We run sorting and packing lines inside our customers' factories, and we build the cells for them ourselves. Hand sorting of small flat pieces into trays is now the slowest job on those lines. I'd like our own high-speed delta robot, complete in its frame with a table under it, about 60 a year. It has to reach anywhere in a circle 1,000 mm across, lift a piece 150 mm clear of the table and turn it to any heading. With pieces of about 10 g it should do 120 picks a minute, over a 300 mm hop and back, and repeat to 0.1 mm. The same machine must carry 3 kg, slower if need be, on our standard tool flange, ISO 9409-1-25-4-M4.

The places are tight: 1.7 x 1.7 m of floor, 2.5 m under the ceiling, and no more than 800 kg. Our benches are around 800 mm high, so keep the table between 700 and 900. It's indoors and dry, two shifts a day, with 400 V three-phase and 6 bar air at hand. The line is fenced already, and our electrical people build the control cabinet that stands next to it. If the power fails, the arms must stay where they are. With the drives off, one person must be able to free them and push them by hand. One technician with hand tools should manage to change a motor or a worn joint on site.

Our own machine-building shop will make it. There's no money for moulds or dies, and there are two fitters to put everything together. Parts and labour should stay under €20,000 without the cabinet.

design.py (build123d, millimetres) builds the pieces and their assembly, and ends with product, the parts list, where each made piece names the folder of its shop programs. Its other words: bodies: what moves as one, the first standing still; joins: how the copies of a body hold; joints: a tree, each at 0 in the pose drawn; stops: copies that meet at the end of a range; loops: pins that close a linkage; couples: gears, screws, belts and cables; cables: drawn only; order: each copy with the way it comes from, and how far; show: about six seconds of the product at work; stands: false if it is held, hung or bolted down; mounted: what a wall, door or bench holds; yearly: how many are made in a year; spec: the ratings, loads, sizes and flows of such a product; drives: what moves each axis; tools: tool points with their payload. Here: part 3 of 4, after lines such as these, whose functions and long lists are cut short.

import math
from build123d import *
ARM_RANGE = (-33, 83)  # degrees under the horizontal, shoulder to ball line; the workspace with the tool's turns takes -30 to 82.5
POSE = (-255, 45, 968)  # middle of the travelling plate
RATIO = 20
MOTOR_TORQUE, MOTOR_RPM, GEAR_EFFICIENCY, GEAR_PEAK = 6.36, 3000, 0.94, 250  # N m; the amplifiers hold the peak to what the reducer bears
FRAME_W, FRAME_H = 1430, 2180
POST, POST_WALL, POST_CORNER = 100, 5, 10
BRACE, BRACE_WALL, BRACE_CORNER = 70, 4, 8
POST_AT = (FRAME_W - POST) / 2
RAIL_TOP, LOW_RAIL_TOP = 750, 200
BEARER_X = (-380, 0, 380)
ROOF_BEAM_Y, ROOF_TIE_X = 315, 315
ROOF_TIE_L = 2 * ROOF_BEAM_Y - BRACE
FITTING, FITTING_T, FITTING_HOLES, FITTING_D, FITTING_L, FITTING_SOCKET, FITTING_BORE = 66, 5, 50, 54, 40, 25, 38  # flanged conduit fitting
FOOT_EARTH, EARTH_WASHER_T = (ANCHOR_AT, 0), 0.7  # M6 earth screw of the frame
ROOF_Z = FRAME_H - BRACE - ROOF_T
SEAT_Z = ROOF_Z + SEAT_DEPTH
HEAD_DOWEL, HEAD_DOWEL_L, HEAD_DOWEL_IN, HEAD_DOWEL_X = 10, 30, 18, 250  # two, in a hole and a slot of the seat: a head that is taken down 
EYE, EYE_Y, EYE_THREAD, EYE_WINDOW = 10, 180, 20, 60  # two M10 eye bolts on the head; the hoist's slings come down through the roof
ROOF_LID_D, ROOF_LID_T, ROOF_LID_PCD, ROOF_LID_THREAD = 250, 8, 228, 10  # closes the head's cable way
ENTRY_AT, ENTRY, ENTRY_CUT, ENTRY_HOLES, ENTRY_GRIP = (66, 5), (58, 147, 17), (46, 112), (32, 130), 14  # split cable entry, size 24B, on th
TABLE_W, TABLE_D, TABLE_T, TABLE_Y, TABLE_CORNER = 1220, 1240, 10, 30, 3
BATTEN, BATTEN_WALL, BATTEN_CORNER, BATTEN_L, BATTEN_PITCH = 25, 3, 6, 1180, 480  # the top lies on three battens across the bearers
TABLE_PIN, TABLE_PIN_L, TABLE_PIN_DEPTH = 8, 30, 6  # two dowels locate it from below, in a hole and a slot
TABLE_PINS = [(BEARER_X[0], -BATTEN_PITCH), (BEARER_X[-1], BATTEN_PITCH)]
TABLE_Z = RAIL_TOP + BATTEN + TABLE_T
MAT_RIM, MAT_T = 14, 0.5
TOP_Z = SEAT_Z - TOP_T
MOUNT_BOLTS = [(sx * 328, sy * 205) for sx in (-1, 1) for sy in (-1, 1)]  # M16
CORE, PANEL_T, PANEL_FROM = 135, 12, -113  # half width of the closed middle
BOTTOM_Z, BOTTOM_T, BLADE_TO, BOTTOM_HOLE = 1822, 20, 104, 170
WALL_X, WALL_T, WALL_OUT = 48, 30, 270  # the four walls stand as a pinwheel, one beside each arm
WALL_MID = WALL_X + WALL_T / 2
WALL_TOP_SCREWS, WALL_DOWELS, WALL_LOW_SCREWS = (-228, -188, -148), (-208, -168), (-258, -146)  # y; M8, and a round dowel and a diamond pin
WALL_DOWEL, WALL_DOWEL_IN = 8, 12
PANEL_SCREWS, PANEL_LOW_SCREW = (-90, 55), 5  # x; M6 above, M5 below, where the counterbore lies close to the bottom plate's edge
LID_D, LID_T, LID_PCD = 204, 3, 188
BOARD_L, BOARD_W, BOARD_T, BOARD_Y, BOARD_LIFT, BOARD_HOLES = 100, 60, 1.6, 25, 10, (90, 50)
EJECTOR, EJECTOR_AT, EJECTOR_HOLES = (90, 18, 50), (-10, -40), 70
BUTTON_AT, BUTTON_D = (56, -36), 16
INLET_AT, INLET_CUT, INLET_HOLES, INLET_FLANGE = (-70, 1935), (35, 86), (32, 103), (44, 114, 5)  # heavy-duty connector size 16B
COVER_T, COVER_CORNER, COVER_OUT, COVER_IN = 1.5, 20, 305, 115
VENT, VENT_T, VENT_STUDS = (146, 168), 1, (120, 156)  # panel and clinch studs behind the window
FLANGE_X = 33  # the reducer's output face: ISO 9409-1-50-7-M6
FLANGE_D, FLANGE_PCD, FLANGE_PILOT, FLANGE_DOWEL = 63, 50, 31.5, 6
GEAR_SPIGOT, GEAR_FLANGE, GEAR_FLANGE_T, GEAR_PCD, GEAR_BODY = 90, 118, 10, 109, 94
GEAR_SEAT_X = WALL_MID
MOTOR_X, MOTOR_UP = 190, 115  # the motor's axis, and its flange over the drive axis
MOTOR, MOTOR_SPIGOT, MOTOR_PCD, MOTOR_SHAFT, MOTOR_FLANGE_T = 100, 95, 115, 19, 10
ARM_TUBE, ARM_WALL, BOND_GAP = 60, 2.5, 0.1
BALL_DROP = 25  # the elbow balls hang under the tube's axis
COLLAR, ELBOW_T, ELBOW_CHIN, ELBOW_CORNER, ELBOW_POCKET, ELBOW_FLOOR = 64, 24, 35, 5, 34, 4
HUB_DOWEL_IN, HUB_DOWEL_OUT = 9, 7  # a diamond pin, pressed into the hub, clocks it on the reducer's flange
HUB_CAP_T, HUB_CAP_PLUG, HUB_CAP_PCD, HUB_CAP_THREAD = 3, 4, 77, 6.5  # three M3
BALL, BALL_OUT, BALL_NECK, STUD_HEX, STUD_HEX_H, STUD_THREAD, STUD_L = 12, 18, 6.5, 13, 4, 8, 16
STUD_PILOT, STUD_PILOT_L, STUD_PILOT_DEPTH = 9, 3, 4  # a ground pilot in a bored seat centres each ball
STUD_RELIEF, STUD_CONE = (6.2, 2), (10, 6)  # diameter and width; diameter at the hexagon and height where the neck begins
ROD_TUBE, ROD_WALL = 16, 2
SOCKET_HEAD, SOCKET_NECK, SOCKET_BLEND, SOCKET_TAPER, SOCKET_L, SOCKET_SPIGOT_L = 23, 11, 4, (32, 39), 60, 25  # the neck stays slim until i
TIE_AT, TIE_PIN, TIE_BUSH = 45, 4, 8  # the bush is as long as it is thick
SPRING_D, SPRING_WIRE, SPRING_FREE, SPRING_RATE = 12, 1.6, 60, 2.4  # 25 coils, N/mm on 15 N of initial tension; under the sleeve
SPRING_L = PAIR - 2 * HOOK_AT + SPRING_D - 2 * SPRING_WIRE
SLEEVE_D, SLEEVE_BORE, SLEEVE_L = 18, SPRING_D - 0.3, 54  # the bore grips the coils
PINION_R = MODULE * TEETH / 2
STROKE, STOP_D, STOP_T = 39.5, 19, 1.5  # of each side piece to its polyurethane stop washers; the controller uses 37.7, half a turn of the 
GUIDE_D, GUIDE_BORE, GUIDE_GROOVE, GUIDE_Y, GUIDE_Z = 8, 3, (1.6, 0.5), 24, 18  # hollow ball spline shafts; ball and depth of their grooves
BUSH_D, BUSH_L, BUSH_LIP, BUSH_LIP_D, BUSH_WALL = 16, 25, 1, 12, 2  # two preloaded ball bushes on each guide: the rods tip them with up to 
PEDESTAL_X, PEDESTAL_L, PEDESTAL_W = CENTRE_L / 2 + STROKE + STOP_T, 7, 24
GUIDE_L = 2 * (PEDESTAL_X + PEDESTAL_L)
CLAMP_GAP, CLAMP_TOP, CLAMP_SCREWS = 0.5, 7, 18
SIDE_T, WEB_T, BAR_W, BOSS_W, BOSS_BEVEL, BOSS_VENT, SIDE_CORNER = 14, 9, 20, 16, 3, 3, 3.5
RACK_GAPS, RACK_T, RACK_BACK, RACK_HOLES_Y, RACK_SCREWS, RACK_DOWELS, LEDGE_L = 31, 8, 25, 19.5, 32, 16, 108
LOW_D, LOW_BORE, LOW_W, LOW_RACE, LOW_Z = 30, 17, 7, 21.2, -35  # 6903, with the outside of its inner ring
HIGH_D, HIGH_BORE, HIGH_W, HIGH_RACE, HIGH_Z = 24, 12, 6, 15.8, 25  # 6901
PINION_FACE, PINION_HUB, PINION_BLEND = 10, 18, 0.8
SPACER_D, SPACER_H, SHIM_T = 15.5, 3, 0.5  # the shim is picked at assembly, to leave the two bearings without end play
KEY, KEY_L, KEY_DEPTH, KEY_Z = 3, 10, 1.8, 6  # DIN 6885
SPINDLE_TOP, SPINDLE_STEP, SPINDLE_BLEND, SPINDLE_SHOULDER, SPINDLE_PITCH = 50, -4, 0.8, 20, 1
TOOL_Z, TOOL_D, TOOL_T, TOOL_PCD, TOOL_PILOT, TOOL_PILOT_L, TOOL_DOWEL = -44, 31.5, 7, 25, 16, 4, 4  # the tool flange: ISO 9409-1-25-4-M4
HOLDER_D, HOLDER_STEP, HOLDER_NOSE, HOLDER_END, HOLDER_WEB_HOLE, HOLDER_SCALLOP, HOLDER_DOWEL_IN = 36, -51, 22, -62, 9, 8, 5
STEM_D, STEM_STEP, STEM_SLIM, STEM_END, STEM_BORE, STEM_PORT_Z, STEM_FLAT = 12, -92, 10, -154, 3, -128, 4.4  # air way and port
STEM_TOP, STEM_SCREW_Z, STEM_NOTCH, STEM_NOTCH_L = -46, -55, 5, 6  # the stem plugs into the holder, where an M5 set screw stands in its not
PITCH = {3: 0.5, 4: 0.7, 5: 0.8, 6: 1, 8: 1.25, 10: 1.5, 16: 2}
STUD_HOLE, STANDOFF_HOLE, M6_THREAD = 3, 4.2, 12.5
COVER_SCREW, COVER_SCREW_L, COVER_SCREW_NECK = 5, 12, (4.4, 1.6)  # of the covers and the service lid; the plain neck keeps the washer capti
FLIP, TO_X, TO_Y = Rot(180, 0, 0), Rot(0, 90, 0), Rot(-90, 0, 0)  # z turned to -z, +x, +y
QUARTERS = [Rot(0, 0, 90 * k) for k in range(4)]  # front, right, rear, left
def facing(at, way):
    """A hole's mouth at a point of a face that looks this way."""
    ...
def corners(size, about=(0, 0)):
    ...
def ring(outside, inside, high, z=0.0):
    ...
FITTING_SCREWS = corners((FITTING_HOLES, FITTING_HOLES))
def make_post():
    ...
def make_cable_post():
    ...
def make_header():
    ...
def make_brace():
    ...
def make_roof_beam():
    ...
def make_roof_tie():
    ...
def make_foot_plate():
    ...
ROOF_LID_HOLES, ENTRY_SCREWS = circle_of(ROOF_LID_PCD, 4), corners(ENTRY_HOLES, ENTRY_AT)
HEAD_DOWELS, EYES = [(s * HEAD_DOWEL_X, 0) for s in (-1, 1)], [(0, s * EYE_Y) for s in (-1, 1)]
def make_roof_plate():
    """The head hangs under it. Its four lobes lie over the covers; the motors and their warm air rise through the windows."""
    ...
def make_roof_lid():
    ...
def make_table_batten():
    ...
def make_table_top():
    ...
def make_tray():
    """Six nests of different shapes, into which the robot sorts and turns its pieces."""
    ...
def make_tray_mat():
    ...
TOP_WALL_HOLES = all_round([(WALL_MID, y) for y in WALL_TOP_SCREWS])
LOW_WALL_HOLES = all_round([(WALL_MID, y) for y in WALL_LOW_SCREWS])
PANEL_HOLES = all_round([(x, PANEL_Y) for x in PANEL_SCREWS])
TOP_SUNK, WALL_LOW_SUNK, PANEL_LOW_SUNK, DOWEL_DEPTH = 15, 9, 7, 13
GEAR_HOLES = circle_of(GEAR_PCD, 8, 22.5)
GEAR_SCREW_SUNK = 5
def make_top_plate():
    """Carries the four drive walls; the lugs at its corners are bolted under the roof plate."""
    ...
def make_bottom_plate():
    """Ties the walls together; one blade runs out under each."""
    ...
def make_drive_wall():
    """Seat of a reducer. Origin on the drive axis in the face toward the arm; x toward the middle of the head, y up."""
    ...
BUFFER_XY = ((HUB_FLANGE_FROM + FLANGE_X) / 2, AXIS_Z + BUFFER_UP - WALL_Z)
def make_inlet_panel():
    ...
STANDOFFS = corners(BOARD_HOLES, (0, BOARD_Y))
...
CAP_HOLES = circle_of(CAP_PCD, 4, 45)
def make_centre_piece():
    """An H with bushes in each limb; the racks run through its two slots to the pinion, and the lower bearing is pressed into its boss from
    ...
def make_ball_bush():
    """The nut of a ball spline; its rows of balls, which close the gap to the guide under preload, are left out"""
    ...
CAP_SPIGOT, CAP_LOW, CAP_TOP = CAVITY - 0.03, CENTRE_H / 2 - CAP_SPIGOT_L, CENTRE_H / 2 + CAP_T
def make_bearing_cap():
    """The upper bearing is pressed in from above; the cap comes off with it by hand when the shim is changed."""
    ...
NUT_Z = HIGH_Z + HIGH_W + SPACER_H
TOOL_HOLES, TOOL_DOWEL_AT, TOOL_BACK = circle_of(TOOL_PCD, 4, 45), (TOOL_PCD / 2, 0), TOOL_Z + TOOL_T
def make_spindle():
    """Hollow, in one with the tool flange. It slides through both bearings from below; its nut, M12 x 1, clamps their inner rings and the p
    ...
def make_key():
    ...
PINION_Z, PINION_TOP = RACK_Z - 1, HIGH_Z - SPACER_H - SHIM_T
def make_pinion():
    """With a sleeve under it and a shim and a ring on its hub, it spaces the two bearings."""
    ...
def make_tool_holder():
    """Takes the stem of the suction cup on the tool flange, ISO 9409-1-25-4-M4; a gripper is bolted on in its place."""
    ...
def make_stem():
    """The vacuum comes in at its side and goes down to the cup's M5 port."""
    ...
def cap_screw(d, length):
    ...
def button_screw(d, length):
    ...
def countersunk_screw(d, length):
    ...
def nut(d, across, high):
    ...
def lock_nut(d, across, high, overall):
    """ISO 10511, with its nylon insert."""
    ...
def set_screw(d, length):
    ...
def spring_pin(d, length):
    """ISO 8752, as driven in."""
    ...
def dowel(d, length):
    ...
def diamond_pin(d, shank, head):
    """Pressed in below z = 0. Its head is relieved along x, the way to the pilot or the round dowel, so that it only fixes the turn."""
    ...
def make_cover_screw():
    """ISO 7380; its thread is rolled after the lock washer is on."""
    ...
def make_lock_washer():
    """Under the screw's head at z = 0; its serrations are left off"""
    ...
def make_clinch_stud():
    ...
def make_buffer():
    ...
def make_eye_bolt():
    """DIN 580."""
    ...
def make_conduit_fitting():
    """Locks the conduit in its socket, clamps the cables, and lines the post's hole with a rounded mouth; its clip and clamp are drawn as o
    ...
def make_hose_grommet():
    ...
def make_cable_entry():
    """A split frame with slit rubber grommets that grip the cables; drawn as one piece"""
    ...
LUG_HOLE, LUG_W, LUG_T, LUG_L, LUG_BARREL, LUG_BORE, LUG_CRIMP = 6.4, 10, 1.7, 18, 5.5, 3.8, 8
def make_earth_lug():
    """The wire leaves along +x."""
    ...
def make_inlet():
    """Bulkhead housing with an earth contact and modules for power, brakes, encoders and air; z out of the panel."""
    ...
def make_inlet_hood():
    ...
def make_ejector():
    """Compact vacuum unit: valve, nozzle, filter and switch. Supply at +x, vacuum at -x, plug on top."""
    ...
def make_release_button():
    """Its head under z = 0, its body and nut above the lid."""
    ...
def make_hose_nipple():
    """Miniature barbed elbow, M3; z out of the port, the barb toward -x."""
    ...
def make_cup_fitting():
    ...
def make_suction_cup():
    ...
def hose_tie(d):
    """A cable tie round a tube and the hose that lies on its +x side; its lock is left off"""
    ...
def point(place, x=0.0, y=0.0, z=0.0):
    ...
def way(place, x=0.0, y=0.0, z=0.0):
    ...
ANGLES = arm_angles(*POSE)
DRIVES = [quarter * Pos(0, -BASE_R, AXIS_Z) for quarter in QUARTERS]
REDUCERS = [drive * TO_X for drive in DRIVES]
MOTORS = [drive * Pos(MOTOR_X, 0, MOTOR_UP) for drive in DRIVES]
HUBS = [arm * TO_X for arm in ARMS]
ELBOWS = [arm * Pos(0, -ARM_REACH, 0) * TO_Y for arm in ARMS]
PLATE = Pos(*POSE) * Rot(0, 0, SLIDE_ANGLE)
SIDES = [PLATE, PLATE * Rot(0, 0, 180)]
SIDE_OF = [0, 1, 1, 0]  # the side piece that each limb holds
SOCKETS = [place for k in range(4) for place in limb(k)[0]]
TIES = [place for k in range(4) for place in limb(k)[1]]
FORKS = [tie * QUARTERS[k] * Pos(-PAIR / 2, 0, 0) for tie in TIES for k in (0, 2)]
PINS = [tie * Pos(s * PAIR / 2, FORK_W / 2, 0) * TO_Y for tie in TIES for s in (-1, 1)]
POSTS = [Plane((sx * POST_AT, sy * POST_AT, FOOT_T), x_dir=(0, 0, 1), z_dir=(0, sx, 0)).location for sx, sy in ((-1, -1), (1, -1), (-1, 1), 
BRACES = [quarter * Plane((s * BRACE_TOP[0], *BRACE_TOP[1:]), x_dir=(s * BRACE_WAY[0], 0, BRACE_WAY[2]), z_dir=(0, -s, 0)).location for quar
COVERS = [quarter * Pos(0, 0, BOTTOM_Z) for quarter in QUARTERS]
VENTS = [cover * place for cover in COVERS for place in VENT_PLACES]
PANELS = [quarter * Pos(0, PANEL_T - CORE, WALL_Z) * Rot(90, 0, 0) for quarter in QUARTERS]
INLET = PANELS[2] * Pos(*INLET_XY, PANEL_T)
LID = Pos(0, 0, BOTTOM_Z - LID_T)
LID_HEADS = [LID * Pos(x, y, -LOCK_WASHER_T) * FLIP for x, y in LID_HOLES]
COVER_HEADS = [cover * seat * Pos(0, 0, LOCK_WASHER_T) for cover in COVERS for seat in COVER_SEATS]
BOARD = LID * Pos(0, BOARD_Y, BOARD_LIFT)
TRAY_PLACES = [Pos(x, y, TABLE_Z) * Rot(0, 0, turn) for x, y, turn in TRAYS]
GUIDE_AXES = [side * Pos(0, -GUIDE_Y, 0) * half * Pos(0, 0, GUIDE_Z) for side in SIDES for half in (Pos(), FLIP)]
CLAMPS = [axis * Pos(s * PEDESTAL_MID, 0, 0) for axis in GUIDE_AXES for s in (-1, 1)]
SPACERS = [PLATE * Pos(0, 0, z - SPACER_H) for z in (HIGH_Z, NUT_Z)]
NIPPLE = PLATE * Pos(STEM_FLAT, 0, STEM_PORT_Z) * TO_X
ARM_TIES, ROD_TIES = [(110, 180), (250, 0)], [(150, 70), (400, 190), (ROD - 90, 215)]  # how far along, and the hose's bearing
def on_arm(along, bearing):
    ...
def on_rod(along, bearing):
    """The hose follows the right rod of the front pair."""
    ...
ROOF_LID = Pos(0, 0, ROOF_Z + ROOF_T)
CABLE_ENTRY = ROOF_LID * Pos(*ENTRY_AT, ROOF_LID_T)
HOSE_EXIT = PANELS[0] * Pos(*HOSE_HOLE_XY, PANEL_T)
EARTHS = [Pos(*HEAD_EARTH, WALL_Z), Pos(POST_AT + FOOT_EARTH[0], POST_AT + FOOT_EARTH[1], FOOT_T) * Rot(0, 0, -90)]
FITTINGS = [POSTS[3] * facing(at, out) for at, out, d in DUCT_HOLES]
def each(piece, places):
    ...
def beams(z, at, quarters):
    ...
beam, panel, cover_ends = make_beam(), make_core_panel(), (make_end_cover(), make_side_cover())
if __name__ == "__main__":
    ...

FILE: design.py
    assembly = Compound(children=[
        *each(make_foot_plate(), [Pos(post.position.X, post.position.Y, 0) for post in POSTS]),  # Foot plate
        *each(make_post(), POSTS[:3]),  # Post
        POSTS[3] * make_cable_post(),  # Cable post-1
        *each(make_header(), [Pos(-POST_AT, s * POST_AT, FRAME_H - POST / 2) * Rot(90, 0, 0) for s in (-1, 1)]),  # Header
        *each(beam, [place * FLIP for place in beams(FRAME_H - POST / 2, POST_AT, (1, 3))]),  # Side beam
        *each(beam, beams(LOW_RAIL_TOP - POST / 2, POST_AT, range(4))),  # Low rail
        *each(beam, beams(RAIL_TOP - POST / 2, POST_AT, range(4))),  # Table rail
        *each(beam, [place for x in BEARER_X for place in beams(RAIL_TOP - POST / 2, x, [1])]),  # Table bearer
        *each(make_brace(), BRACES),  # Brace
        *each(make_roof_beam(), beams(FRAME_H - BRACE / 2, ROOF_BEAM_Y, (0, 2))),  # Roof beam
        *each(make_roof_tie(), [QUARTERS[k] * Pos(-ROOF_TIE_L / 2, -ROOF_TIE_X, FRAME_H - BRACE / 2) for k in (1, 3)]),  # Roof tie
        Pos(0, 0, ROOF_Z) * make_roof_plate(),  # Roof plate-1
        ROOF_LID * make_roof_lid(),  # Roof lid-1
        *each(cap_screw(6, 16), [ROOF_LID * Pos(x, y, ROOF_LID_T) for x, y in ROOF_LID_HOLES]),  # Roof lid screw
        CABLE_ENTRY * make_cable_entry(),  # Cable entry-1
        *each(cap_screw(5, 20), [CABLE_ENTRY * Pos(x, y, ENTRY_GRIP) for x, y in corners(ENTRY_HOLES)]),  # Entry screw
        *each(ring(11, 6.4, EARTH_WASHER_T), EARTHS),  # Earth washer
        *each(make_earth_lug(), [earth * Pos(0, 0, EARTH_WASHER_T) for earth in EARTHS]),  # Earth lug
        *each(cap_screw(6, 12), [earth * Pos(0, 0, EARTH_WASHER_T + LUG_T) for earth in EARTHS]),  # Earth screw
        HOSE_EXIT * make_hose_grommet(),  # Hose grommet-1
        *each(make_conduit_fitting(), FITTINGS),  # Conduit fitting
        *each(cap_screw(5, 12), [fitting * Pos(x, y, FITTING_T) for fitting in FITTINGS for x, y in FITTING_SCREWS]),  # Fitting screw
        *each(make_table_batten(), [Pos(0, TABLE_Y + k * BATTEN_PITCH, RAIL_TOP + BATTEN / 2) * QUARTERS[2 * (k > 0)] * Pos(-BATTEN_L / 2, 0, 0) for k in (-1, 0, 1)]),  # Table batten
        Pos(0, TABLE_Y, TABLE_Z - TABLE_T) * make_table_top(),  # Table top-1
        *each(dowel(TABLE_PIN, TABLE_PIN_L), [Pos(x, y + TABLE_Y, RAIL_TOP) for x, y in TABLE_PINS]),  # Table dowel
        TRAY_PLACES[0] * make_tray_mat(),  # Red mat-1
        TRAY_PLACES[1] * make_tray_mat(),  # Yellow mat-1
        *each(make_tray(), [place * Pos(0, 0, MAT_T) for place in TRAY_PLACES]),  # Tray

        Pos(0, 0, TOP_Z) * make_top_plate(),  # Top plate-1
        Pos(0, 0, BOTTOM_Z) * make_bottom_plate(),  # Bottom plate-1
        *each(make_drive_wall(), [drive * Plane.YZ.offset(WALL_X).location for drive in DRIVES]),  # Drive wall
        *each(panel, PANELS[:2] + PANELS[3:]),  # Core panel
        PANELS[2] * make_inlet_panel(),  # Inlet panel-1
        *each(dowel(WALL_DOWEL, 2 * WALL_DOWEL_IN), [quarter * Pos(WALL_MID, WALL_DOWELS[0], TOP_Z - WALL_DOWEL_IN) for quarter in QUARTERS]),  # Wall dowel
        *each(diamond_pin(WALL_DOWEL, WALL_DOWEL_IN, WALL_DOWEL_IN), [quarter * Pos(WALL_MID, WALL_DOWELS[1], TOP_Z) * QUARTERS[1] for quarter in QUARTERS]),  # Wall diamond pin
        *each(cap_screw(8, 40), [Pos(x, y, SEAT_Z - TOP_SUNK) for x, y in TOP_WALL_HOLES]),  # Wall top screw
        *each(cap_screw(8, 25), [Pos(x, y, BOTTOM_Z + WALL_LOW_SUNK) * FLIP for x, y in LOW_WALL_HOLES]),  # Wall low screw
        *each(cap_screw(6, 40), [Pos(x, y, SEAT_Z - TOP_SUNK) for x, y in PANEL_HOLES]),  # Panel top screw
        *each(cap_screw(PANEL_LOW_SCREW, 25), [Pos(x, y, BOTTOM_Z + PANEL_LOW_SUNK) * FLIP for x, y in PANEL_HOLES]),  # Panel low screw
        *each(dowel(HEAD_DOWEL, HEAD_DOWEL_L), [Pos(x, y, SEAT_Z - HEAD_DOWEL_IN) for x, y in HEAD_DOWELS]),  # Head dowel
        *each(make_eye_bolt(), [Pos(x, y, SEAT_Z) * QUARTERS[1] for x, y in EYES]),  # Eye bolt
        *each(ring(30, 17, 3), [Pos(x, y, TOP_Z - 3) for x, y in MOUNT_BOLTS]),  # Mount washer
        *each(cap_screw(16, 60), [Pos(x, y, TOP_Z - 3) * FLIP for x, y in MOUNT_BOLTS]),  # Mount bolt
        *each(make_buffer(), [quarter * facing((0, -CORE, BOTTOM_Z + BOTTOM_T / 2), (0, -1, 0)) for quarter in QUARTERS] + [place * Pos(*BUFFER_XY, PANEL_T) for place in PANELS]),  # Buffer
        INLET * make_inlet(),  # Inlet-1
        INLET * make_inlet_hood(),  # Inlet hood-1
        *each(cap_screw(4, 16), [INLET * Pos(x, y, INLET_FLANGE[2]) for x, y in corners(INLET_HOLES)]),  # Inlet screw
        LID * make_service_lid(),  # Service lid-1
        *each(make_cover_screw(), LID_HEADS),  # Lid screw
        *each(make_lock_washer(), LID_HEADS),  # Lid lock washer
        *each(ring(STANDOFF_HOLE, 3, BOARD_LIFT), [LID * Pos(x, y, 0) for x, y in STANDOFFS]),  # Standoff
        BOARD * make_brake_board(),  # Brake board-1
        *each(cap_screw(3, 10), [BOARD * Pos(x, y, BOARD_T) for x, y in corners(BOARD_HOLES)]),  # Board screw
        LID * Pos(*EJECTOR_AT, LID_T) * make_ejector(),  # Ejector-1
        *each(button_screw(4, 10), [LID * Pos(x, y, 0) * FLIP for x, y in EJECTOR_SCREWS]),  # Ejector screw
        LID * Pos(*BUTTON_AT, 0) * make_release_button(),  # Release button-1
        LID * Pos(*BUTTON_AT, LID_T) * nut(BUTTON_D, 19, 3),  # Button nut-1

        *each(cover_ends[0], COVERS[0::2]),  # End cover
        *each(cover_ends[1], COVERS[1::2]),  # Side cover
        *each(make_cover_floor(), [cover * Pos(0, 0, -COVER_T) for cover in COVERS]),  # Cover floor
        *each(make_vent_panel(), VENTS),  # Vent panel
        *each(make_clinch_stud(), [vent * Pos(x, y, -COVER_T) for vent in VENTS for x, y in corners(VENT_STUDS)]),  # Vent stud
        *each(lock_nut(3, 5.5, 2.4, 4), [vent * Pos(x, y, VENT_T) for vent in VENTS for x, y in corners(VENT_STUDS)]),  # Vent nut
        *each(make_cover_screw(), COVER_HEADS),  # Cover screw
        *each(make_lock_washer(), COVER_HEADS),  # Cover lock washer

        *each(make_reducer_housing(), REDUCERS),  # Reducer housing
        *each(make_reducer_output(), HUBS),  # Reducer output
        *each(make_reducer_input(), [place * GEAR_INPUT for place in REDUCERS]),  # Reducer input
        *each(make_output_bearing(), [place * Pos(0, 0, z) for place in REDUCERS for z in GEAR_BEARINGS]),  # Output bearing
        *each(make_input_bearing(), [place * GEAR_INPUT for place in REDUCERS]),  # Input bearing
        *each(make_output_seal(), REDUCERS),  # Output seal
        *each(cap_screw(5, 20), [place * Pos(x, y, WALL_X + GEAR_SCREW_SUNK) * FLIP for place in REDUCERS for x, y in GEAR_HOLES]),  # Reducer screw
        *each(cap_screw(6, 20), [place * GEAR_INPUT * COLLAR_SCREW for place in REDUCERS]),  # Collar screw
        *each(make_motor_case(), MOTORS),  # Motor case
        *each(make_motor_stator(), MOTORS),  # Motor stator
        *each(make_motor_rotor(), MOTORS),  # Motor rotor
        *each(make_front_bearing(), MOTORS),  # Front bearing
        *each(make_rear_bearing(), MOTORS),  # Rear bearing
        *each(make_brake_housing(), MOTORS),  # Brake housing
        *each(make_motor_brake(), MOTORS),  # Motor brake
        *each(make_code_disc(), MOTORS),  # Code disc
        *each(make_encoder_board(), MOTORS),  # Encoder board
        *each(make_encoder_cap(), MOTORS),  # Encoder cap
        *each(cap_screw(8, 25), [motor * Pos(x, y, MOTOR_FLANGE_T) for motor in MOTORS for x, y in MOTOR_HOLES]),  # Motor screw

        *each(make_arm_hub(), HUBS),  # Arm hub
        *each(diamond_pin(FLANGE_DOWEL, HUB_DOWEL_IN, HUB_DOWEL_OUT), [hub * Pos(*FLANGE_HOLES[0], FLANGE_X) * QUARTERS[1] for hub in HUBS]),  # Hub dowel
        *each(cap_screw(6, 25), [hub * Pos(x, y, HUB_FLOOR_Z) * FLIP for hub in HUBS for x, y in FLANGE_HOLES[1:]]),  # Hub screw
        *each(make_hub_cap(), [hub * Pos(0, 0, -FLANGE_X) for hub in HUBS]),  # Hub cap
        *each(countersunk_screw(3, 8), [hub * Pos(x, y, -FLANGE_X - HUB_CAP_T) * FLIP for hub in HUBS for x, y in HUB_CAP_HOLES]),  # Hub cap screw
        *each(make_arm_tube(), [elbow * Pos(0, 0, ELBOW_T / 2) for elbow in ELBOWS]),  # Arm tube
        *each(make_elbow_cap(), ELBOWS),  # Elbow cap
        *each(make_ball_stud(), [elbow * facing((s * COLLAR / 2, BALL_DROP, 0), (s, 0, 0)) for elbow in ELBOWS for s in (-1, 1)] + [side * facing(*seat) for side in SIDES for seat in STUD_SEATS]),  # Ball stud
        *each(make_socket(), SOCKETS),  # Socket
        *each(make_liner(), [socket * TO_X for socket in SOCKETS]),  # Liner
        *each(make_tie_bush(), [socket * Pos(0, -TIE_BUSH / 2, TIE_AT) * TO_Y for socket in SOCKETS]),  # Tie bush
        *each(make_rod_tube(), [socket * Pos(0, 0, SOCKET_L) for socket in SOCKETS[0::2]]),  # Rod tube
        *each(make_spring_fork(), FORKS),  # Spring fork
        *each(make_tie_spring(), TIES),  # Tie spring
        *each(make_spring_sleeve(), [tie * Pos(-SLEEVE_L / 2, 0, 0) * TO_X for tie in TIES]),  # Spring sleeve
        *each(make_tie_pin(), PINS),  # Tie pin
        *each(lock_nut(3, 5.5, 2.4, 4), [pin * Pos(0, 0, -TIE_PIN_L) * FLIP for pin in PINS]),  # Tie nut

        *each(make_side_piece(), SIDES),  # Side piece
        *each(make_rack(), SIDES),  # Rack

        *each(spring_pin(3, 12), [side * Pos(s * RACK_DOWELS, -RACK_HOLES_Y, -6) for side in SIDES for s in (-1, 1)]),  # Rack dowel
        *each(countersunk_screw(3, 14), [side * Pos(s * RACK_SCREWS, -RACK_HOLES_Y, SIDE_T / 2) for side in SIDES for s in (-1, 1)]),  # Rack screw
        *each(make_guide(), [axis * Pos(-GUIDE_L / 2, 0, 0) * TO_X for axis in GUIDE_AXES]),  # Guide
        *each(make_guide_clamp(), CLAMPS),  # Guide clamp
        *each(button_screw(3, 12), [clamp * Pos(0, s * CLAMP_SCREWS / 2, CLAMP_TOP) for clamp in CLAMPS for s in (-1, 1)]),  # Clamp screw
        *each(ring(STOP_D, GUIDE_D - 0.2, STOP_T, -STOP_T / 2), [axis * Pos(s * (PEDESTAL_X - STOP_T / 2), 0, 0) * TO_X for axis in GUIDE_AXES for s in (-1, 1)]),  # Stop washer
        PLATE * make_centre_piece(),  # Centre piece-1
        *each(make_ball_bush(), [PLATE * Pos(s * BUSH_L / 2, y, z) * TO_X for s in (-1, 1) for y, z in BUSHES]),  # Ball bush
        PLATE * make_bearing_cap(),  # Bearing cap-1
        *each(cap_screw(3, 10), [PLATE * Pos(x, y, CAP_TOP) for x, y in CAP_HOLES]),  # Cap screw
        PLATE * Pos(0, 0, LOW_Z) * ring(LOW_D, LOW_RACE + 0.4, LOW_W),  # Low outer ring-1
        PLATE * Pos(0, 0, LOW_Z) * ring(LOW_RACE, LOW_BORE, LOW_W),  # Low inner ring-1
        PLATE * Pos(0, 0, HIGH_Z) * ring(HIGH_D, HIGH_RACE + 0.4, HIGH_W),  # High outer ring-1
        PLATE * Pos(0, 0, HIGH_Z) * ring(HIGH_RACE, HIGH_BORE, HIGH_W),  # High inner ring-1
        PLATE * make_spindle(),  # Spindle-1
        PLATE * Pos(HIGH_BORE / 2 - KEY_DEPTH, 0, KEY_Z) * TO_X * make_key(),  # Key-1
        PLATE * ring(SPINDLE_SHOULDER, LOW_BORE + 0.1, PINION_Z - LOW_Z - LOW_W, LOW_Z + LOW_W),  # Spacer sleeve-1
        PLATE * make_pinion(),  # Pinion-1
        PLATE * Pos(0, 0, PINION_TOP) * ring(PINION_HUB, HIGH_BORE + 0.06, SHIM_T),  # Shim ring-1
        *each(ring(SPACER_D, HIGH_BORE + 0.1, SPACER_H), SPACERS),  # Spacer ring
        PLATE * Pos(0, 0, NUT_Z) * lock_nut(HIGH_BORE, 18, 10.8, 14.4),  # Spindle nut-1
        PLATE * make_tool_holder(),  # Tool holder-1
        PLATE * Pos(*TOOL_DOWEL_AT, TOOL_Z) * diamond_pin(TOOL_DOWEL, HOLDER_DOWEL_IN, HOLDER_DOWEL_IN),  # Holder dowel-1
        *each(cap_screw(4, 12), [PLATE * Pos(x, y, HOLDER_STEP) * FLIP for x, y in TOOL_HOLES]),  # Holder screw
        PLATE * make_stem(),  # Stem-1
        PLATE * Pos(STEM_NOTCH + 6, 0, STEM_SCREW_Z) * TO_X * set_screw(5, 6),  # Stem screw-1
        NIPPLE * make_hose_nipple(),  # Hose nipple-1
        PLATE * Pos(0, 0, STEM_END) * make_cup_fitting(),  # Cup fitting-1
        PLATE * Pos(0, 0, STEM_END) * make_suction_cup(),  # Suction cup-1
        *each(hose_tie(ARM_TUBE), [on_arm(*tie) for tie in ARM_TIES]),  # Arm tie
        *each(hose_tie(ROD_TUBE), [on_rod(*tie) for tie in ROD_TIES]),  # Rod tie
    ])


# ================================================================ product
def some(name, count, group=0):
    """The copies of one group, where each group has so many."""
    return [f"{name}-{group * count + n + 1}" for n in range(count)]


def one(name, index=0):
    return f"{name}-{index + 1}"


def xyz(vector):
    return [round(v, 5) for v in vector]


def made(folder, material, finish, **more):
    return {"folder": folder, "material": material, "finish": finish, **more}


def thread(d, start, end, male=False, pitch=None):
    return {"male": male, "d": d, "pitch": pitch or PITCH[d], "from": xyz(start), "to": xyz(end)}


def part_of(unit, material, finish, grams, **more):
    return {"bought": unit, "material": material, "finish": finish, "grams": grams, **more}


def put(copies, come_from=None, travel=None, **more):
    step = {"put": [copies] if isinstance(copies, str) else copies, **more}
    return step if come_from is None else {**step, "from": xyz(come_from), "travel": travel}


def group(name, *steps):
    return {"group": name, "steps": list(steps)}


STEEL, ALU, SHEET = "mild steel S235", "aluminium 6061-T6", "steel DC01"
WHITE, ORANGE, BLACK, RED = "#dcdce0 paint", "#e06a14 paint", "#1c1c1e paint", "#e8502a paint"
ANODISED = "#1c1c1e anodised"
REDUCER = "right-angle bevel planetary reducer, size 90, 20 to 1, flange output, 140 N m rated, 250 N m peak, reduced backlash 1 arcmin"
SERVO = "AC servo motor 2 kW 400 V 3000 rpm 6.36 N m, 100 flange, 24 V holding brake, multi-turn absolute encoder, thermal protector"
CONNECTOR = "heavy-duty modular connector 16B, 500 V 16 A, with signal and air modules and M40 conduit gland"
LOCKED_SCREW = "button head screw M5 x 12 with captive serrated conical lock washer, zinc-plated"
CUP = "vacuum suction cup 15 mm, flat, nitrile, M5 male, 6 N"
REDUCER_PARTS = [("Reducer housing", 1), ("Reducer output", 1), ("Reducer input", 1), ("Output bearing", 2), ("Input bearing", 1), ("Output seal", 1)]
MOTOR_PARTS = ["Motor case", "Motor stator", "Motor rotor", "Front bearing", "Rear bearing", "Brake housing", "Motor brake", "Code disc", "Encoder board", "Encoder cap"]
LIMBS = ["front", "right", "rear", "left"]
RODS = [f"{name} rod {s}" for name in LIMBS for s in "ab"]
TIE_NAMES = [f"{name} {end} tie" for name in LIMBS for end in ("upper", "lower")]
SIDE_NAMES = ["near side", "far side"]
POST_NAMES = some("Post", 3) + ["Cable post-1"]
POSTS_OF = [(0, 1), (1, 3), (3, 2), (2, 0)]  # the two posts of each face of the frame
TOP_BEAMS = ["Header-1", "Side beam-1", "Header-2", "Side beam-2"]
BRACE_NAMES = some("Brace", 8)
PANEL_NAMES = ["Core panel-1", "Core panel-2", "Inlet panel-1", "Core panel-3"]
COVER_NAMES = ["End cover-1", "Side cover-1", "End cover-2", "Side cover-2"]
MAT_NAMES = ["Red mat-1", "Yellow mat-1"]
Z, OUTWARD, ALONG = Vector(0, 0, 1), [way(q, y=-1) for q in QUARTERS], [way(q, x=1) for q in QUARTERS]
SLIDE = way(PLATE, x=1)

pieces = {
    "Foot plate": made("foot_plate", STEEL, WHITE),
    "Post": made("post", STEEL, WHITE),
    "Cable post": made("cable_post", STEEL, WHITE),
    "Header": made("header", STEEL, WHITE),
    "Side beam": made("beam", STEEL, WHITE),
    "Low rail": made("beam", STEEL, WHITE),
    "Table rail": made("beam", STEEL, RED),
    "Table bearer": made("beam", STEEL, WHITE),
    "Brace": made("brace", STEEL, WHITE),
    "Roof beam": made("roof_beam", STEEL, WHITE),
    "Roof tie": made("roof_tie", STEEL, WHITE),
    "Roof plate": made("roof_plate", STEEL, WHITE),
    "Roof lid": made("roof_lid", STEEL, WHITE),
    "Table batten": made("table_batten", STEEL, WHITE),
    "Table top": made("table_top", "aluminium 5052-H32", "#deded9 paint"),
    "Red mat": made("tray_mat", "PP", "#c8505a plastic"),
    "Yellow mat": made("tray_mat", "PP", "#d8d27a plastic"),
    "Tray": made("tray", "acrylic", "#f0a414 plastic"),
    "Top plate": made("top_plate", ALU, ORANGE),
    "Bottom plate": made("bottom_plate", ALU, ORANGE),
    "Drive wall": made("drive_wall", ALU, ORANGE),
    "Core panel": made("core_panel", ALU, ORANGE),
    "Inlet panel": made("inlet_panel", ALU, ORANGE),
    "Service lid": made("service_lid", "aluminium 5052-H32", ORANGE),
    "Brake board": made("brake_board", "FR4", "green"),
    "End cover": made("end_cover", SHEET, ORANGE),
    "Side cover": made("side_cover", SHEET, ORANGE),
    "Cover floor": made("cover_floor", SHEET, ORANGE),
    "Vent panel": made("vent_panel", SHEET, BLACK),
    "Arm hub": made("arm_hub", ALU, ANODISED),
    "Hub cap": made("hub_cap", "acetal (POM)", "black plastic"),
    "Elbow cap": made("elbow_cap", ALU, ANODISED),
    "Ball stud": made("ball_stud", "stainless steel 420", "stainless steel", threads=[thread(STUD_THREAD, (0, 0, -STUD_PILOT_L - STUD_RELIEF[1]), (0, 0, -STUD_L), True)]),
    "Socket": made("socket", "aluminium 7075-T6", "aluminium"),
    "Liner": made("liner", "acetal (POM)", "white plastic"),
    "Spring fork": made("spring_fork", ALU, ANODISED),
    "Spring sleeve": made("spring_sleeve", "rubber EPDM", "black rubber"),
    "Side piece": made("side_piece", "aluminium 7075-T6", ANODISED),
    "Rack": made("rack", "alloy steel 42CrMo4", "blackened steel"),
    "Guide clamp": made("guide_clamp", "aluminium 7075-T6", ANODISED),
    "Centre piece": made("centre_piece", "aluminium 7075-T6", ANODISED),
    "Bearing cap": made("bearing_cap", ALU, ANODISED),
    "Spindle": made("spindle", "alloy steel 42CrMo4", "blackened steel", threads=[thread(HIGH_BORE, (0, 0, NUT_Z), (0, 0, SPINDLE_TOP), True, SPINDLE_PITCH)]),
    "Pinion": made("pinion", "alloy steel 42CrMo4", "blackened steel"),
    "Tool holder": made("tool_holder", ALU, ANODISED),
    "Stem": made("stem", "aluminium 7075-T6", "aluminium"),

    "Reducer housing": part_of(REDUCER, "aluminium", "light grey paint", 3000, threads=[thread(5, (x, y, GEAR_SEAT_X), (x, y, GEAR_SEAT_X + GEAR_FLANGE_T)) for x, y in GEAR_HOLES]
                               + [thread(8, point(GEAR_INPUT, x, y, MOTOR_UP), point(GEAR_INPUT, x, y, MOTOR_UP - 20)) for x, y in MOTOR_HOLES]),
    "Reducer output": part_of(REDUCER, "steel", "steel", 2600, threads=[thread(6, (x, y, FLANGE_X), (x, y, FLANGE_X + 15)) for x, y in FLANGE_HOLES[1:]]),
    "Reducer input": part_of(REDUCER, "steel", "steel", 700, threads=[thread(6, point(COLLAR_SCREW, z=-7 - COLLAR_SLIT / 2), point(COLLAR_SCREW, z=-24))]),
    "Output bearing": part_of(REDUCER, "steel", "steel", 190),
    "Input bearing": part_of(REDUCER, "steel", "steel", 250),
    "Output seal": part_of(REDUCER, "nitrile rubber", "black rubber", 20),
    "Motor case": part_of(SERVO, "aluminium", "#565c62 paint", 1300),
    "Motor stator": part_of(SERVO, "steel", "copper", 2200),
    "Motor rotor": part_of(SERVO, "steel", "steel", 1400),
    "Front bearing": part_of(SERVO, "steel", "steel", 105),
    "Rear bearing": part_of(SERVO, "steel", "steel", 65),
    "Brake housing": part_of(SERVO, "aluminium", "#565c62 paint", 700),
    "Motor brake": part_of(SERVO, "steel", "zinc steel", 800),
    "Code disc": part_of(SERVO, "glass", "clear", 5),
    "Encoder board": part_of(SERVO, "FR4", "green plastic", 20),
    "Encoder cap": part_of(SERVO, "aluminium", "#44484e paint", 110),
    "Arm tube": part_of("carbon fibre tube 60 x 2.5, 287 long", "carbon fibre", "#202022 plastic", 195),
    "Rod tube": part_of("carbon fibre tube 16 x 2, 830 long", "carbon fibre", "#202022 plastic", 110),
    "Tie spring": part_of(f"extension spring {SPRING_WIRE} x {SPRING_D} with raised half hooks, {SPRING_FREE} free, {SPRING_L:.1f} fitted, {SPRING_RATE} N/mm, 45 N", "spring steel", "blackened steel", 14),
    "Guide": part_of(f"hollow ball spline shaft 8 x 3, {GUIDE_L:.0f} long, hardened and ground", "bearing steel", "ground steel", 50),
    "Ball bush": part_of("linear ball bush for a ball spline, 8 x 16 x 25, sealed, light preload, 1.47 kN dynamic, 2.55 kN static", "bearing steel", "ground steel", 18),
    "Stop washer": part_of("polyurethane damping washer 8 x 19 x 1.5, 90 Shore A", "polyurethane", "black rubber", 0.4),
    "Tie bush": part_of("sintered bronze bush 4 x 8 x 8", "sintered bronze SINT-A50, oil-soaked", "bronze", 1.99),
    "Low outer ring": {"bought": "BEARING 6903"},
    "Low inner ring": {"bought": "BEARING 6903"},
    "High outer ring": {"bought": "BEARING 6901"},
    "High inner ring": {"bought": "BEARING 6901"},
    "Rack dowel": part_of("slotted spring pin ISO 8752 3 x 12, heavy duty, 6.32 kN", "spring steel", "oiled spring steel", 0.39, flexible=True),
    "Wall diamond pin": part_of("diamond locating pin 8 x 24, hardened and ground, shank p6, head 12 long", "steel", "ground steel", 7.7),
    "Hub dowel": part_of("diamond locating pin 6 x 16, hardened and ground, shank p6, head 7 long", "steel", "ground steel", 3),
    "Holder dowel": part_of("diamond locating pin 4 x 10, hardened and ground, shank p6, head 5 long", "steel", "ground steel", 0.8),
    **{name: part_of(LOCKED_SCREW, "steel", "zinc steel", 2.7, threads=[thread(COVER_SCREW, (0, 0, -COVER_SCREW_NECK[1]), (0, 0, -COVER_SCREW_L), True)]) for name in ("Lid screw", "Cover screw")},
    **{name: part_of(LOCKED_SCREW, "spring steel", "zinc steel", 0.37) for name in ("Lid lock washer", "Cover lock washer")},
    "Shim ring": part_of("shim ring 12 x 18 x 0.5, steel, DIN 988", "steel", "steel", 0.555),
    "Key": part_of("parallel key DIN6885 A 3 x 3 x 10, steel C45", "steel C45", "bright steel", 0.66),
    "Spacer ring": part_of("bearing spacer ring 12 x 15.5 x 3", "steel", "steel", 1.7),
    "Spacer sleeve": part_of("bearing spacer sleeve 17 x 20 x 26", "steel", "steel", 17),
    "Eye bolt": part_of("eye bolt DIN580 M10, 230 kg, steel C15E, zinc-plated", "forged steel C15E", "zinc steel", 93, threads=[thread(EYE, (0, 0, -17), (0, 0, 0), True)]),
    "Buffer": part_of("polyurethane buffer 25 x 40, M6 stud", "polyurethane", "black rubber", 35, threads=[thread(6, (0, 0, 0), (0, 0, -18), True)]),
    "Conduit fitting": part_of("flanged conduit fitting NW 36 with cable clamp and strain relief", "nylon", "light grey plastic", 65),
    "Hose grommet": part_of("rubber grommet for an 8 mm hole, 8 x 5, 1.5 mm panel", "rubber", "black rubber", 0.5, flexible=True),
    "Cable entry": part_of("split cable entry frame 24B with ten cable grommets and strain relief", "nylon", "black plastic", 130),
    "Earth lug": part_of("bare ring terminal 6 mm2, M6", "copper, tinned", "tin", 2.1),
    "Earth washer": part_of("serrated lock washer DIN 6798 A 6.4", "spring steel", "zinc steel", 0.3),
    "Inlet": part_of(CONNECTOR, "aluminium", "grey paint", 260),
    "Inlet hood": part_of(CONNECTOR, "aluminium", "grey paint", 300),
    "Ejector": part_of("compact vacuum ejector with 24 V 1 W valve, filter and vacuum switch", "PBT", "light grey plastic", 110,
                       threads=[thread(4, (s * EJECTOR_HOLES / 2, 0, 0), (s * EJECTOR_HOLES / 2, 0, 10)) for s in (-1, 1)]),
    "Release button": part_of("panel push button 16 mm, momentary, raised, 24 V 5 A", "stainless steel", "stainless steel", 14, threads=[thread(BUTTON_D, (0, 0, 0), (0, 0, 20), True, 1)]),
    "Button nut": part_of("panel nut M16x1, 19 across flats", "brass", "nickel", 3, threads=[thread(BUTTON_D, (0, 0, 0), (0, 0, 3), False, 1)]),
    "Hose nipple": part_of("miniature barbed elbow M3, 4 mm hose", "brass", "nickel", 1.8, threads=[thread(3, (0, 0, 0), (0, 0, -3), True)]),
    "Cup fitting": part_of(CUP, "brass", "nickel", 2.1, threads=[thread(5, (0, 0, 0), (0, 0, 4.5), True)]),
    "Suction cup": part_of(CUP, "nitrile rubber", "black rubber", 0.5, flexible=True),
    "Arm tie": part_of("low-profile hose tie 3.6 x 250, nylon", "nylon", "black plastic", 1, flexible=True),
    "Rod tie": part_of("low-profile hose tie 3.6 x 100, nylon", "nylon", "white plastic", 0.4, flexible=True),
    "Tie pin": part_of("shoulder screw 4 x 22, M3, 12.9", "steel", "blackened steel", 3.2, threads=[thread(3, (0, 0, -TIE_PIN_L), (0, 0, -TIE_PIN_L - TIE_PIN_THREAD), True)]),
    **{name: {"bought": size} for name, size in {
        "Roof lid screw": "ISO4762 M6x16", "Entry screw": "ISO4762 M5x20", "Earth screw": "ISO4762 M6x12", "Hub cap screw": "ISO10642 M3x8", "Stem screw": "ISO4026 M5x6",
        "Fitting screw": "ISO4762 M5x12", "Head dowel": "ISO2338 10x30", "Holder screw": "ISO4762 M4x12",
        "Table dowel": "ISO2338 8x30", "Wall dowel": "ISO2338 8x24", "Wall top screw": "ISO4762 M8x40", "Wall low screw": "ISO4762 M8x25", "Panel top screw": "ISO4762 M6x40",
        "Panel low screw": "ISO4762 M5x25", "Mount washer": "ISO7089 M16", "Mount bolt": "ISO4762 M16x60", "Inlet screw": "ISO4762 M4x16",
        "Standoff": "STANDOFF M3x10", "Board screw": "ISO4762 M3x10", "Ejector screw": "ISO7380 M4x10", "Vent stud": "STUD M3x8", "Vent nut": "ISO10511 M3",
        "Reducer screw": "ISO4762 M5x20", "Collar screw": "ISO4762 M6x20", "Motor screw": "ISO4762 M8x25", "Hub screw": "ISO4762 M6x25", "Tie nut": "ISO10511 M3",
        "Rack screw": "ISO10642 M3x14", "Clamp screw": "ISO7380 M3x12", "Cap screw": "ISO4762 M3x10", "Spindle nut": "ISO10511 M12x1"}.items()},
}
pieces["Elbow cap"]["threads"] = [thread(STUD_THREAD, (s * (COLLAR / 2 - STUD_PILOT_DEPTH), BALL_DROP, 0), (s * (COLLAR / 2 - STUD_DEPTH), BALL_DROP, 0)) for s in (-1, 1)]
pieces["Side piece"]["threads"] = [thread(STUD_THREAD, *[Vector(at) - Vector(out) * depth for depth in (STUD_PILOT_DEPTH, STUD_DEPTH)]) for at, out in STUD_SEATS]

bodies = {"frame": []}
for k, name in enumerate(LIMBS):
    bodies[f"{name} arm"] = [one(p, k) for p in ("Reducer output", "Arm hub", "Hub dowel", "Hub cap", "Arm tube", "Elbow cap")] + some("Hub screw", 7, k) + some("Hub cap screw", 3, k) + some("Ball stud", 2, k)
    bodies[f"{name} rotor"] = [one(p, k) for p in ("Motor rotor", "Code disc", "Reducer input", "Collar screw")]
for k, name in enumerate(RODS):
    bodies[name] = [one("Rod tube", k)] + [c for p in ("Socket", "Liner", "Tie bush") for c in some(p, 2, k)]
for k, name in enumerate(TIE_NAMES):  # two forks and the stretched spring that hooks into them count as one link, since a pair's rods stay parallel
    bodies[name] = [one("Tie spring", k), one("Spring sleeve", k)] + [c for p in ("Spring fork", "Tie pin", "Tie nut") for c in some(p, 2, k)]
for k, name in enumerate(SIDE_NAMES):
    bodies[name] = [one("Side piece", k), one("Rack", k)] + some("Ball stud", 4, 2 + k) + [c for p, n in (("Rack dowel", 2), ("Rack screw", 2), ("Guide", 2), ("Guide clamp", 4), ("Clamp screw", 8), ("Stop washer", 4)) for c in some(p, n, k)]
bodies["centre"] = ["Centre piece-1", "Bearing cap-1", "Low outer ring-1", "High outer ring-1"] + some("Ball bush", 8) + some("Cap screw", 4)
bodies["spindle"] = [one(p) for p in ("Spindle", "Key", "Pinion", "Shim ring", "Spindle nut", "Tool holder", "Holder dowel", "Stem", "Stem screw", "Hose nipple", "Cup fitting", "Suction cup")]
bodies["spindle"] += ["Low inner ring-1", "High inner ring-1", "Spacer sleeve-1"] + some("Spacer ring", 2) + some("Holder screw", 4)
bodies["front arm"] += some("Arm tie", len(ARM_TIES))
bodies["front rod b"] += some("Rod tie", len(ROD_TIES))

# The frame is MAG-welded; its roof is welded first, and gets the head's seat before it goes in. The covers' floors are TIG-welded and ground.
# The carbon tubes are bonded with epoxy in a jig that sets length and roll: it holds an arm by its flange and its two balls, and the rods of a pair side by side by their cups.
# The ball bushes are bonded last: they lie dry in their seats, free to turn and float, until all four guides are clamped. A jig then holds the eight balls level and the racks in mesh,
# and each bush gets 0.06 ml of thin retaining compound through its feed hole, which wicks round it and sets while it rides on its guide.
# The ball studs and all screws on the drives, the arms and the plate that have no locking nut are set with medium threadlocker.
# Each diamond pin is pressed in on the bench, in a sleeve that keeps its lands square to the line to its pilot or round dowel.
# Vent studs and standoffs are self-clinching; a tie pin turns in its socket's bush, and its nut is tight on its shoulder, not on the fork.
joins = [[post, one("Foot plate", k), "weld"] for k, post in enumerate(POST_NAMES)]
for k, ends in enumerate(POSTS_OF):
    joins += [[beam_name, POST_NAMES[p], "weld"] for p in ends for beam_name in (TOP_BEAMS[k], one("Low rail", k), one("Table rail", k))]
    joins += [[BRACE_NAMES[2 * k + s], other, "weld"] for s in (0, 1) for other in (POST_NAMES[ends[s]], TOP_BEAMS[k])]
joins += [[a, b, "weld"] for first, second in ((some("Table bearer", 3), ["Table rail-1", "Table rail-3"]), (some("Roof beam", 2), some("Side beam", 2)), (some("Roof tie", 2), some("Roof beam", 2)),
                                              (["Roof plate-1"], some("Roof beam", 2) + some("Roof tie", 2))) for a in first for b in second]
joins += [[batten, bearer, "weld"] for batten in some("Table batten", 3) for bearer in some("Table bearer", 3)]
joins += [["Table top-1", batten, "rests"] for batten in some("Table batten", 3)] + [["Table dowel-1", "Table batten-1", "press"], ["Table dowel-2", "Table batten-3", "press"]]
joins += [["Hose grommet-1", "Core panel-1", "snap"]] + [[pin, "Top plate-1", "press"] for pin in some("Head dowel", 2)]
joins += [join for k, mat in enumerate(MAT_NAMES) for join in ([mat, "Table top-1", "rests"], [one("Tray", k), mat, "rests"])]
joins += [[standoff, "Service lid-1", "press"] for standoff in some("Standoff", 4)]
for k in range(4):
    joins += [[pin, one("Drive wall", k), "press"] for pin in (one("Wall dowel", k), one("Wall diamond pin", k))]
    joins += [[COVER_NAMES[k], one("Cover floor", k), "weld"]]
    joins += [[stud, COVER_NAMES[k] if n < 8 else one("Cover floor", k), "press"] for n, stud in enumerate(some("Vent stud", 12, k))]
    joins += [[one("Motor rotor", k), one("Reducer input", k), "clamp"], [one("Hub dowel", k), one("Arm hub", k), "press"]]
    joins += [[one("Arm tube", k), one(end, k), "glue"] for end in ("Arm hub", "Elbow cap")]
    joins += [[bush, "Centre piece-1", "glue"] for bush in some("Ball bush", 2, k)] + [[one("Guide", k), clamp, "clamp"] for clamp in some("Guide clamp", 2, k)]
    joins += [[washer, one("Guide", k), "press"] for washer in some("Stop washer", 2, k)]
    joins += [[one("Rack dowel", k), one(piece, k // 2), "press"] for piece in ("Side piece", "Rack")]
for k in range(16):
    joins += [[one("Socket", k), one("Rod tube", k // 2), "glue"], [one("Tie spring", k // 2), one("Spring fork", k), "linked"]]
    joins += [[one(piece, k), one("Socket", k), "press"] for piece in ("Liner", "Tie bush")]
joins += [[one("Spring sleeve", k), one("Tie spring", k), "press"] for k in range(8)]
joins += [["Holder dowel-1", "Tool holder-1", "press"], ["Low outer ring-1", "Centre piece-1", "press"], ["High outer ring-1", "Bearing cap-1", "press"]]
joins += [[tie, "Arm tube-1", "tie"] for tie in some("Arm tie", len(ARM_TIES))] + [[tie, "Rod tube-2", "tie"] for tie in some("Rod tie", len(ROD_TIES))]

# An arm's range is the controller's limit for that axis alone. In every mode, jog included, the controller also holds the plate's middle inside the working cylinder, 1000 across,
# and the tool within half a turn each way: there the rods lean 34 degrees sideways at most, and their sockets pass the guide clamps by 1.8 or more. In this cell it keeps the cup off the table too.
joints, loops, TURN = [], [], math.degrees(STROKE / PINION_R)
for k, name in enumerate(LIMBS):
    joints.append({"name": name, "type": "hinge", "on": "frame", "moves": f"{name} arm", "at": xyz(DRIVES[k].position), "axis": xyz(ALONG[k]), "range": [round(a - ANGLES[k], 1) for a in ARM_RANGE]})
    joints.append({"name": f"{name} motor", "type": "hinge", "on": "frame", "moves": f"{name} rotor", "at": xyz(MOTORS[k].position), "axis": xyz(Z)})
for k, rod in enumerate(RODS):
    top, low = SOCKETS[2 * k], SOCKETS[2 * k + 1]
    joints.append({"name": f"{rod} elbow", "type": "ball", "on": f"{LIMBS[k // 2]} arm", "moves": rod, "at": xyz(top.position), "axis": xyz(ALONG[k // 2])})
    if k:
        loops.append({"type": "ball", "between": [rod, SIDE_NAMES[SIDE_OF[k // 2]]], "at": xyz(low.position), "axis": xyz(ALONG[k // 2])})
for k, tie in enumerate(TIE_NAMES):
    own, other = k % 2, 1 - k % 2
    first, second = FORKS[2 * k + own], FORKS[2 * k + other]
    joints.append({"name": f"{tie} pivot", "type": "hinge", "on": RODS[k], "moves": tie, "at": xyz(first.position), "axis": xyz(way(first, y=1))})
    loops.append({"between": [tie, RODS[k - own + other]], "at": xyz(second.position), "axis": xyz(way(first, y=1))})
joints += [
    {"name": "wrist", "type": "ball", "on": RODS[0], "moves": SIDE_NAMES[0], "at": xyz(SOCKETS[1].position), "axis": xyz(ALONG[0])},
    {"name": "near slide", "type": "slide", "on": SIDE_NAMES[0], "moves": "centre", "at": xyz(POSE), "axis": xyz(SLIDE), "range": [-STROKE, STROKE]},
    {"name": "far slide", "type": "slide", "on": "centre", "moves": SIDE_NAMES[1], "at": xyz(POSE), "axis": xyz(SLIDE), "range": [-STROKE, STROKE]},
    {"name": "tool", "type": "hinge", "on": "centre", "moves": "spindle", "at": xyz(POSE), "axis": xyz(Z), "range": [-TURN, TURN]}]
couples = [{"follows": f"{name} motor", "drive": name, "ratio": RATIO, "between": [one("Reducer input", k), one("Reducer output", k)], "unit": True} for k, name in enumerate(LIMBS)]
couples += [{"follows": "tool", "drive": "near slide", "ratio": -TURN / STROKE, "between": ["Pinion-1", "Rack-1"]},
            {"follows": "far slide", "drive": "tool", "ratio": -STROKE / TURN, "between": ["Rack-2", "Pinion-1"]}]
drives = [{"joint": name, "by": [one("Motor stator", k), one("Motor rotor", k)], "rated": round(MOTOR_TORQUE * RATIO * GEAR_EFFICIENCY), "peak": GEAR_PEAK,
           "speed": MOTOR_RPM * 6 / RATIO, "brake": True} for k, name in enumerate(LIMBS)]


def earth_steps(k):
    return [put(one(piece, k), Z, 20) for piece in ("Earth washer", "Earth lug", "Earth screw")]


def frame_steps():
    steps = [put("Foot plate-1"), put("Post-1", Z, 50)]
    for k, rail_at, post in ((0, 0, 1), (3, 3, 2), (1, 1, 3)):
        toward = ALONG[k] * (-1 if k == 3 else 1)
        steps += [put([one("Low rail", rail_at), one("Table rail", rail_at)], toward, 50), put(POST_NAMES[post], toward, 50), put(one("Foot plate", post), toward, 200)]
    steps += [put(["Low rail-3", "Table rail-3"], OUTWARD[2], 120), put(some("Table bearer", 3), Z, 120), put(some("Table batten", 3), Z, 30), put(some("Header", 2), Z, 120), put(some("Side beam", 2), Z, 120)]
    steps += [put(BRACE_NAMES[2 * k:2 * k + 2], OUTWARD[k], 90) for k in range(4)]
    steps += [group("roof", put("Roof plate-1"), put(some("Roof beam", 2), Z, 90), put(some("Roof tie", 2), Z, 90)), put("@roof", Z, 110)]
    for k, fitting in enumerate(FITTINGS):
        steps += [put(one("Conduit fitting", k), way(fitting, z=1), 20), put(some("Fitting screw", 4, k), way(fitting, z=1), FITTING_L + 15)]
    return steps + earth_steps(1) + [put(some("Table dowel", 2), Z, 40), put("Table top-1", Z, 30)]


def drive_steps(k):
    """A wall with its reducer and arm, built on the bench."""
    outward, studs = way(ELBOWS[k], z=-1), some("Ball stud", 2, k)
    reducer = [c for p, n in REDUCER_PARTS for c in some(p, n, k)]
    return [group(f"arm {k + 1}", put(one("Arm hub", k)), put(one("Hub dowel", k), ALONG[k], 15),
                  put(one("Arm tube", k), outward, 45), put(one("Elbow cap", k), outward, 45), put(studs[0], -ALONG[k], 20), put(studs[1], ALONG[k], 20)),
            group(f"drive {k + 1}", put(one("Drive wall", k)), put([one("Wall dowel", k), one("Wall diamond pin", k)], Z, 20), put(reducer, ALONG[k], 60), put(some("Reducer screw", 8, k), -ALONG[k], 30),
                  put(f"@arm {k + 1}", -ALONG[k], 15), put(some("Hub screw", 7, k), -ALONG[k], 80), put(one("Hub cap", k), -ALONG[k], 15),
                  put(some("Hub cap screw", 3, k), -ALONG[k], 15))]


def head_steps():
    head = [put("Top plate-1"), put(some("Head dowel", 2) + some("Eye bolt", 2), Z, 25)]
    for k in range(4):
        head += [put(f"@drive {k + 1}", -Z, 40), put(some("Wall top screw", 3, k), Z, 60)]
    for k in range(4):
        head += [put(PANEL_NAMES[k], -Z, 230), put(some("Panel top screw", 2, k), Z, 60), put(one("Buffer", 4 + k), path=[xyz(OUTWARD[k] * 20), xyz(ALONG[k] * -40), xyz(OUTWARD[k] * 200)])]
    head += [put("@bottom", -Z, 30), put(some("Wall low screw", 8) + some("Panel low screw", 8), -Z, 40)]
    head += [put(["Inlet-1", "Inlet hood-1"], OUTWARD[2], 180), put(some("Inlet screw", 4), OUTWARD[2], 180), put("Hose grommet-1", OUTWARD[0], 10)]
    for k in range(4):
        head += [put([one(p, k) for p in MOTOR_PARTS], Z, 130), put(some("Motor screw", 4, k), Z, 240), put(one("Collar screw", k), OUTWARD[k], 70)]
    bottom = group("bottom", put("Bottom plate-1"), *[put(one("Buffer", k), OUTWARD[k], 25) for k in range(4)], *earth_steps(0))
    lid = group("lid", put("Service lid-1"), put(some("Standoff", 4), -Z, 15), put("Release button-1", -Z, 35), put("Button nut-1", Z, 35), put("Ejector-1", Z, 20), put(some("Ejector screw", 2), -Z, 15),
                put("Brake board-1", Z, 20), put(some("Board screw", 4), Z, 15))
    return [step for k in range(4) for step in drive_steps(k)] + [bottom, lid, group("head", *head, put("@lid", -Z, 90), put(some("Lid screw", 4) + some("Lid lock washer", 4), -Z, 20)),
                                                                  put("@head", -Z, 780), put(some("Mount washer", 4), -Z, 700), put(some("Mount bolt", 4), -Z, 700),
                                                                  put("Roof lid-1", Z, 170), put(some("Roof lid screw", 4), Z, 30), put("Cable entry-1", Z, 30), put(some("Entry screw", 4), Z, 30)]


def plate_steps():
    """Each bearing is pressed in by its outer ring; then the spindle slides through them.
    The two bushes of a bore go in dry, their ball rows in line on a grooved mandrel, which the guide pushes out; they are bonded only after the last clamp screw."""
    low, high = ([f"{place} inner ring-1", f"{place} outer ring-1"] for place in ("Low", "High"))
    steps = [group("spindle", put("Spindle-1"), put("Key-1", SLIDE, 6)), group("cap", put("Bearing cap-1"), put(high, Z, 12)), group("holder", put("Tool holder-1"), put("Holder dowel-1", Z, 10))]
    plate = [put("Centre piece-1"), put(low, -Z, 12), put("@spindle", -Z, 90), put("Spacer sleeve-1", Z, 80),
             put("Pinion-1", Z, 55), put("Shim ring-1", Z, 35), put("Spacer ring-1", Z, 35), put("@cap", Z, 30), put(some("Cap screw", 4), Z, 15), put("Spacer ring-2", Z, 25), put("Spindle nut-1", Z, 20)]
    for k, side in enumerate(SIDES):
        studs = [put(stud, way(side, *out), 20) for stud, (at, out) in zip(some("Ball stud", 4, 2 + k), STUD_SEATS)]
        steps += [group(f"side {k + 1}", put(one("Side piece", k)), put(some("Rack dowel", 2, k), Z, 15), put(one("Rack", k), Z, 20), put(some("Rack screw", 2, k), Z, 20), *studs)]
        plate += [put(some("Ball bush", 2, k), SLIDE, 55), put(some("Ball bush", 2, 2 + k), SLIDE, 30), put(f"@side {k + 1}", way(side, y=-1), 30)]
        for n, up in ((2 * k, Z), (2 * k + 1, -Z)):
            plate += [put(some("Stop washer", 2, n), up, 20), put(one("Guide", n), SLIDE, GUIDE_L + 5), put(some("Guide clamp", 2, n), up, 15), put(some("Clamp screw", 4, n), up, 20)]
    plate += [put("@holder", -Z, 10), put(some("Holder screw", 4), -Z, 25), put("Stem-1", -Z, 20), put("Stem screw-1", SLIDE, 10)]
    plate += [put("Hose nipple-1", SLIDE, 10), put(["Cup fitting-1", "Suction cup-1"], -Z, 10)]
    return steps + [group("plate", *plate)]


def rod_steps(k):
    """The rods get their forks on the bench and snap onto their balls; the springs are hooked in last."""
    steps = []
    for side, n in enumerate((2 * k, 2 * k + 1)):
        ends = []
        for s, fork in ((2 * n, 4 * k + side), (2 * n + 1, 4 * k + 2 + side)):
            ends += [put(one("Socket", s), way(SOCKETS[s], z=-1), 35), put(one("Liner", s), way(SOCKETS[s], x=1), 12), put(one("Tie bush", s), way(SOCKETS[s], y=1), 15),
                     put(one("Spring fork", fork), way(FORKS[fork], x=1), 15), put(one("Tie pin", fork), way(PINS[fork], z=1), 30), put(one("Tie nut", fork), way(PINS[fork], z=-1), 10)]
        steps += [group(f"rod {n + 1}", put(one("Rod tube", n)), *ends)]
    steps += [put(f"@rod {2 * k + 1}", -ALONG[k], 15)] + [put("@plate", ALONG[k], 15)] * (k == 0) + [put(f"@rod {2 * k + 2}", ALONG[k], 15)]
    for n in (2 * k, 2 * k + 1):
        steps += [group(f"spring {n + 1}", put(one("Tie spring", n)), put(one("Spring sleeve", n), ALONG[k], 70)), put(f"@spring {n + 1}", way(TIES[n], z=-1), 12)]
    return steps


def cover_steps(k):
    cover = [put(COVER_NAMES[k]), put(one("Cover floor", k), -Z, 10)]
    for n in range(3 * k, 3 * k + 3):
        inward = way(VENTS[n], z=1)
        cover += [put(some("Vent stud", 4, n), -inward, 12), put(one("Vent panel", n), inward, 10), put(some("Vent nut", 4, n), inward, 10)]
    floor, side = (some("Cover screw", 2, n) + some("Cover lock washer", 2, n) for n in (2 * k, 2 * k + 1))
    return [group(f"cover {k + 1}", *cover), put(f"@cover {k + 1}", -Z, 290), put(floor, -Z, 15), put(side, -ALONG[k], 15)]


order = frame_steps() + head_steps() + [s for k in (0, 3, 2, 1) for s in cover_steps(k)] + plate_steps() + [s for k in range(4) for s in rod_steps(k)]
order += [put(some("Arm tie", len(ARM_TIES)) + some("Rod tie", len(ROD_TIES)), in_place="tied"), put(MAT_NAMES, Z, 10), put(some("Tray", 2), Z, 3)]


def cable(d, finish, *stations):
    """Through (body, point, heading); where no heading is given, it is midway between those from the point before and to the point after."""
    points = [Vector(station[1]) for station in stations]
    headings = [Vector(station[2]) if len(station) > 2 else (points[n + 1] - points[n]).normalized() + (points[n] - points[n - 1]).normalized() for n, station in enumerate(stations)]
    return {"d": d, "finish": finish, "through": [[station[0], xyz(at), xyz(heading.normalized())] for station, at, heading in zip(stations, points, headings)]}


def fixed(d, finish, *stations):
    return cable(d, finish, *[("frame", *station) for station in stations])
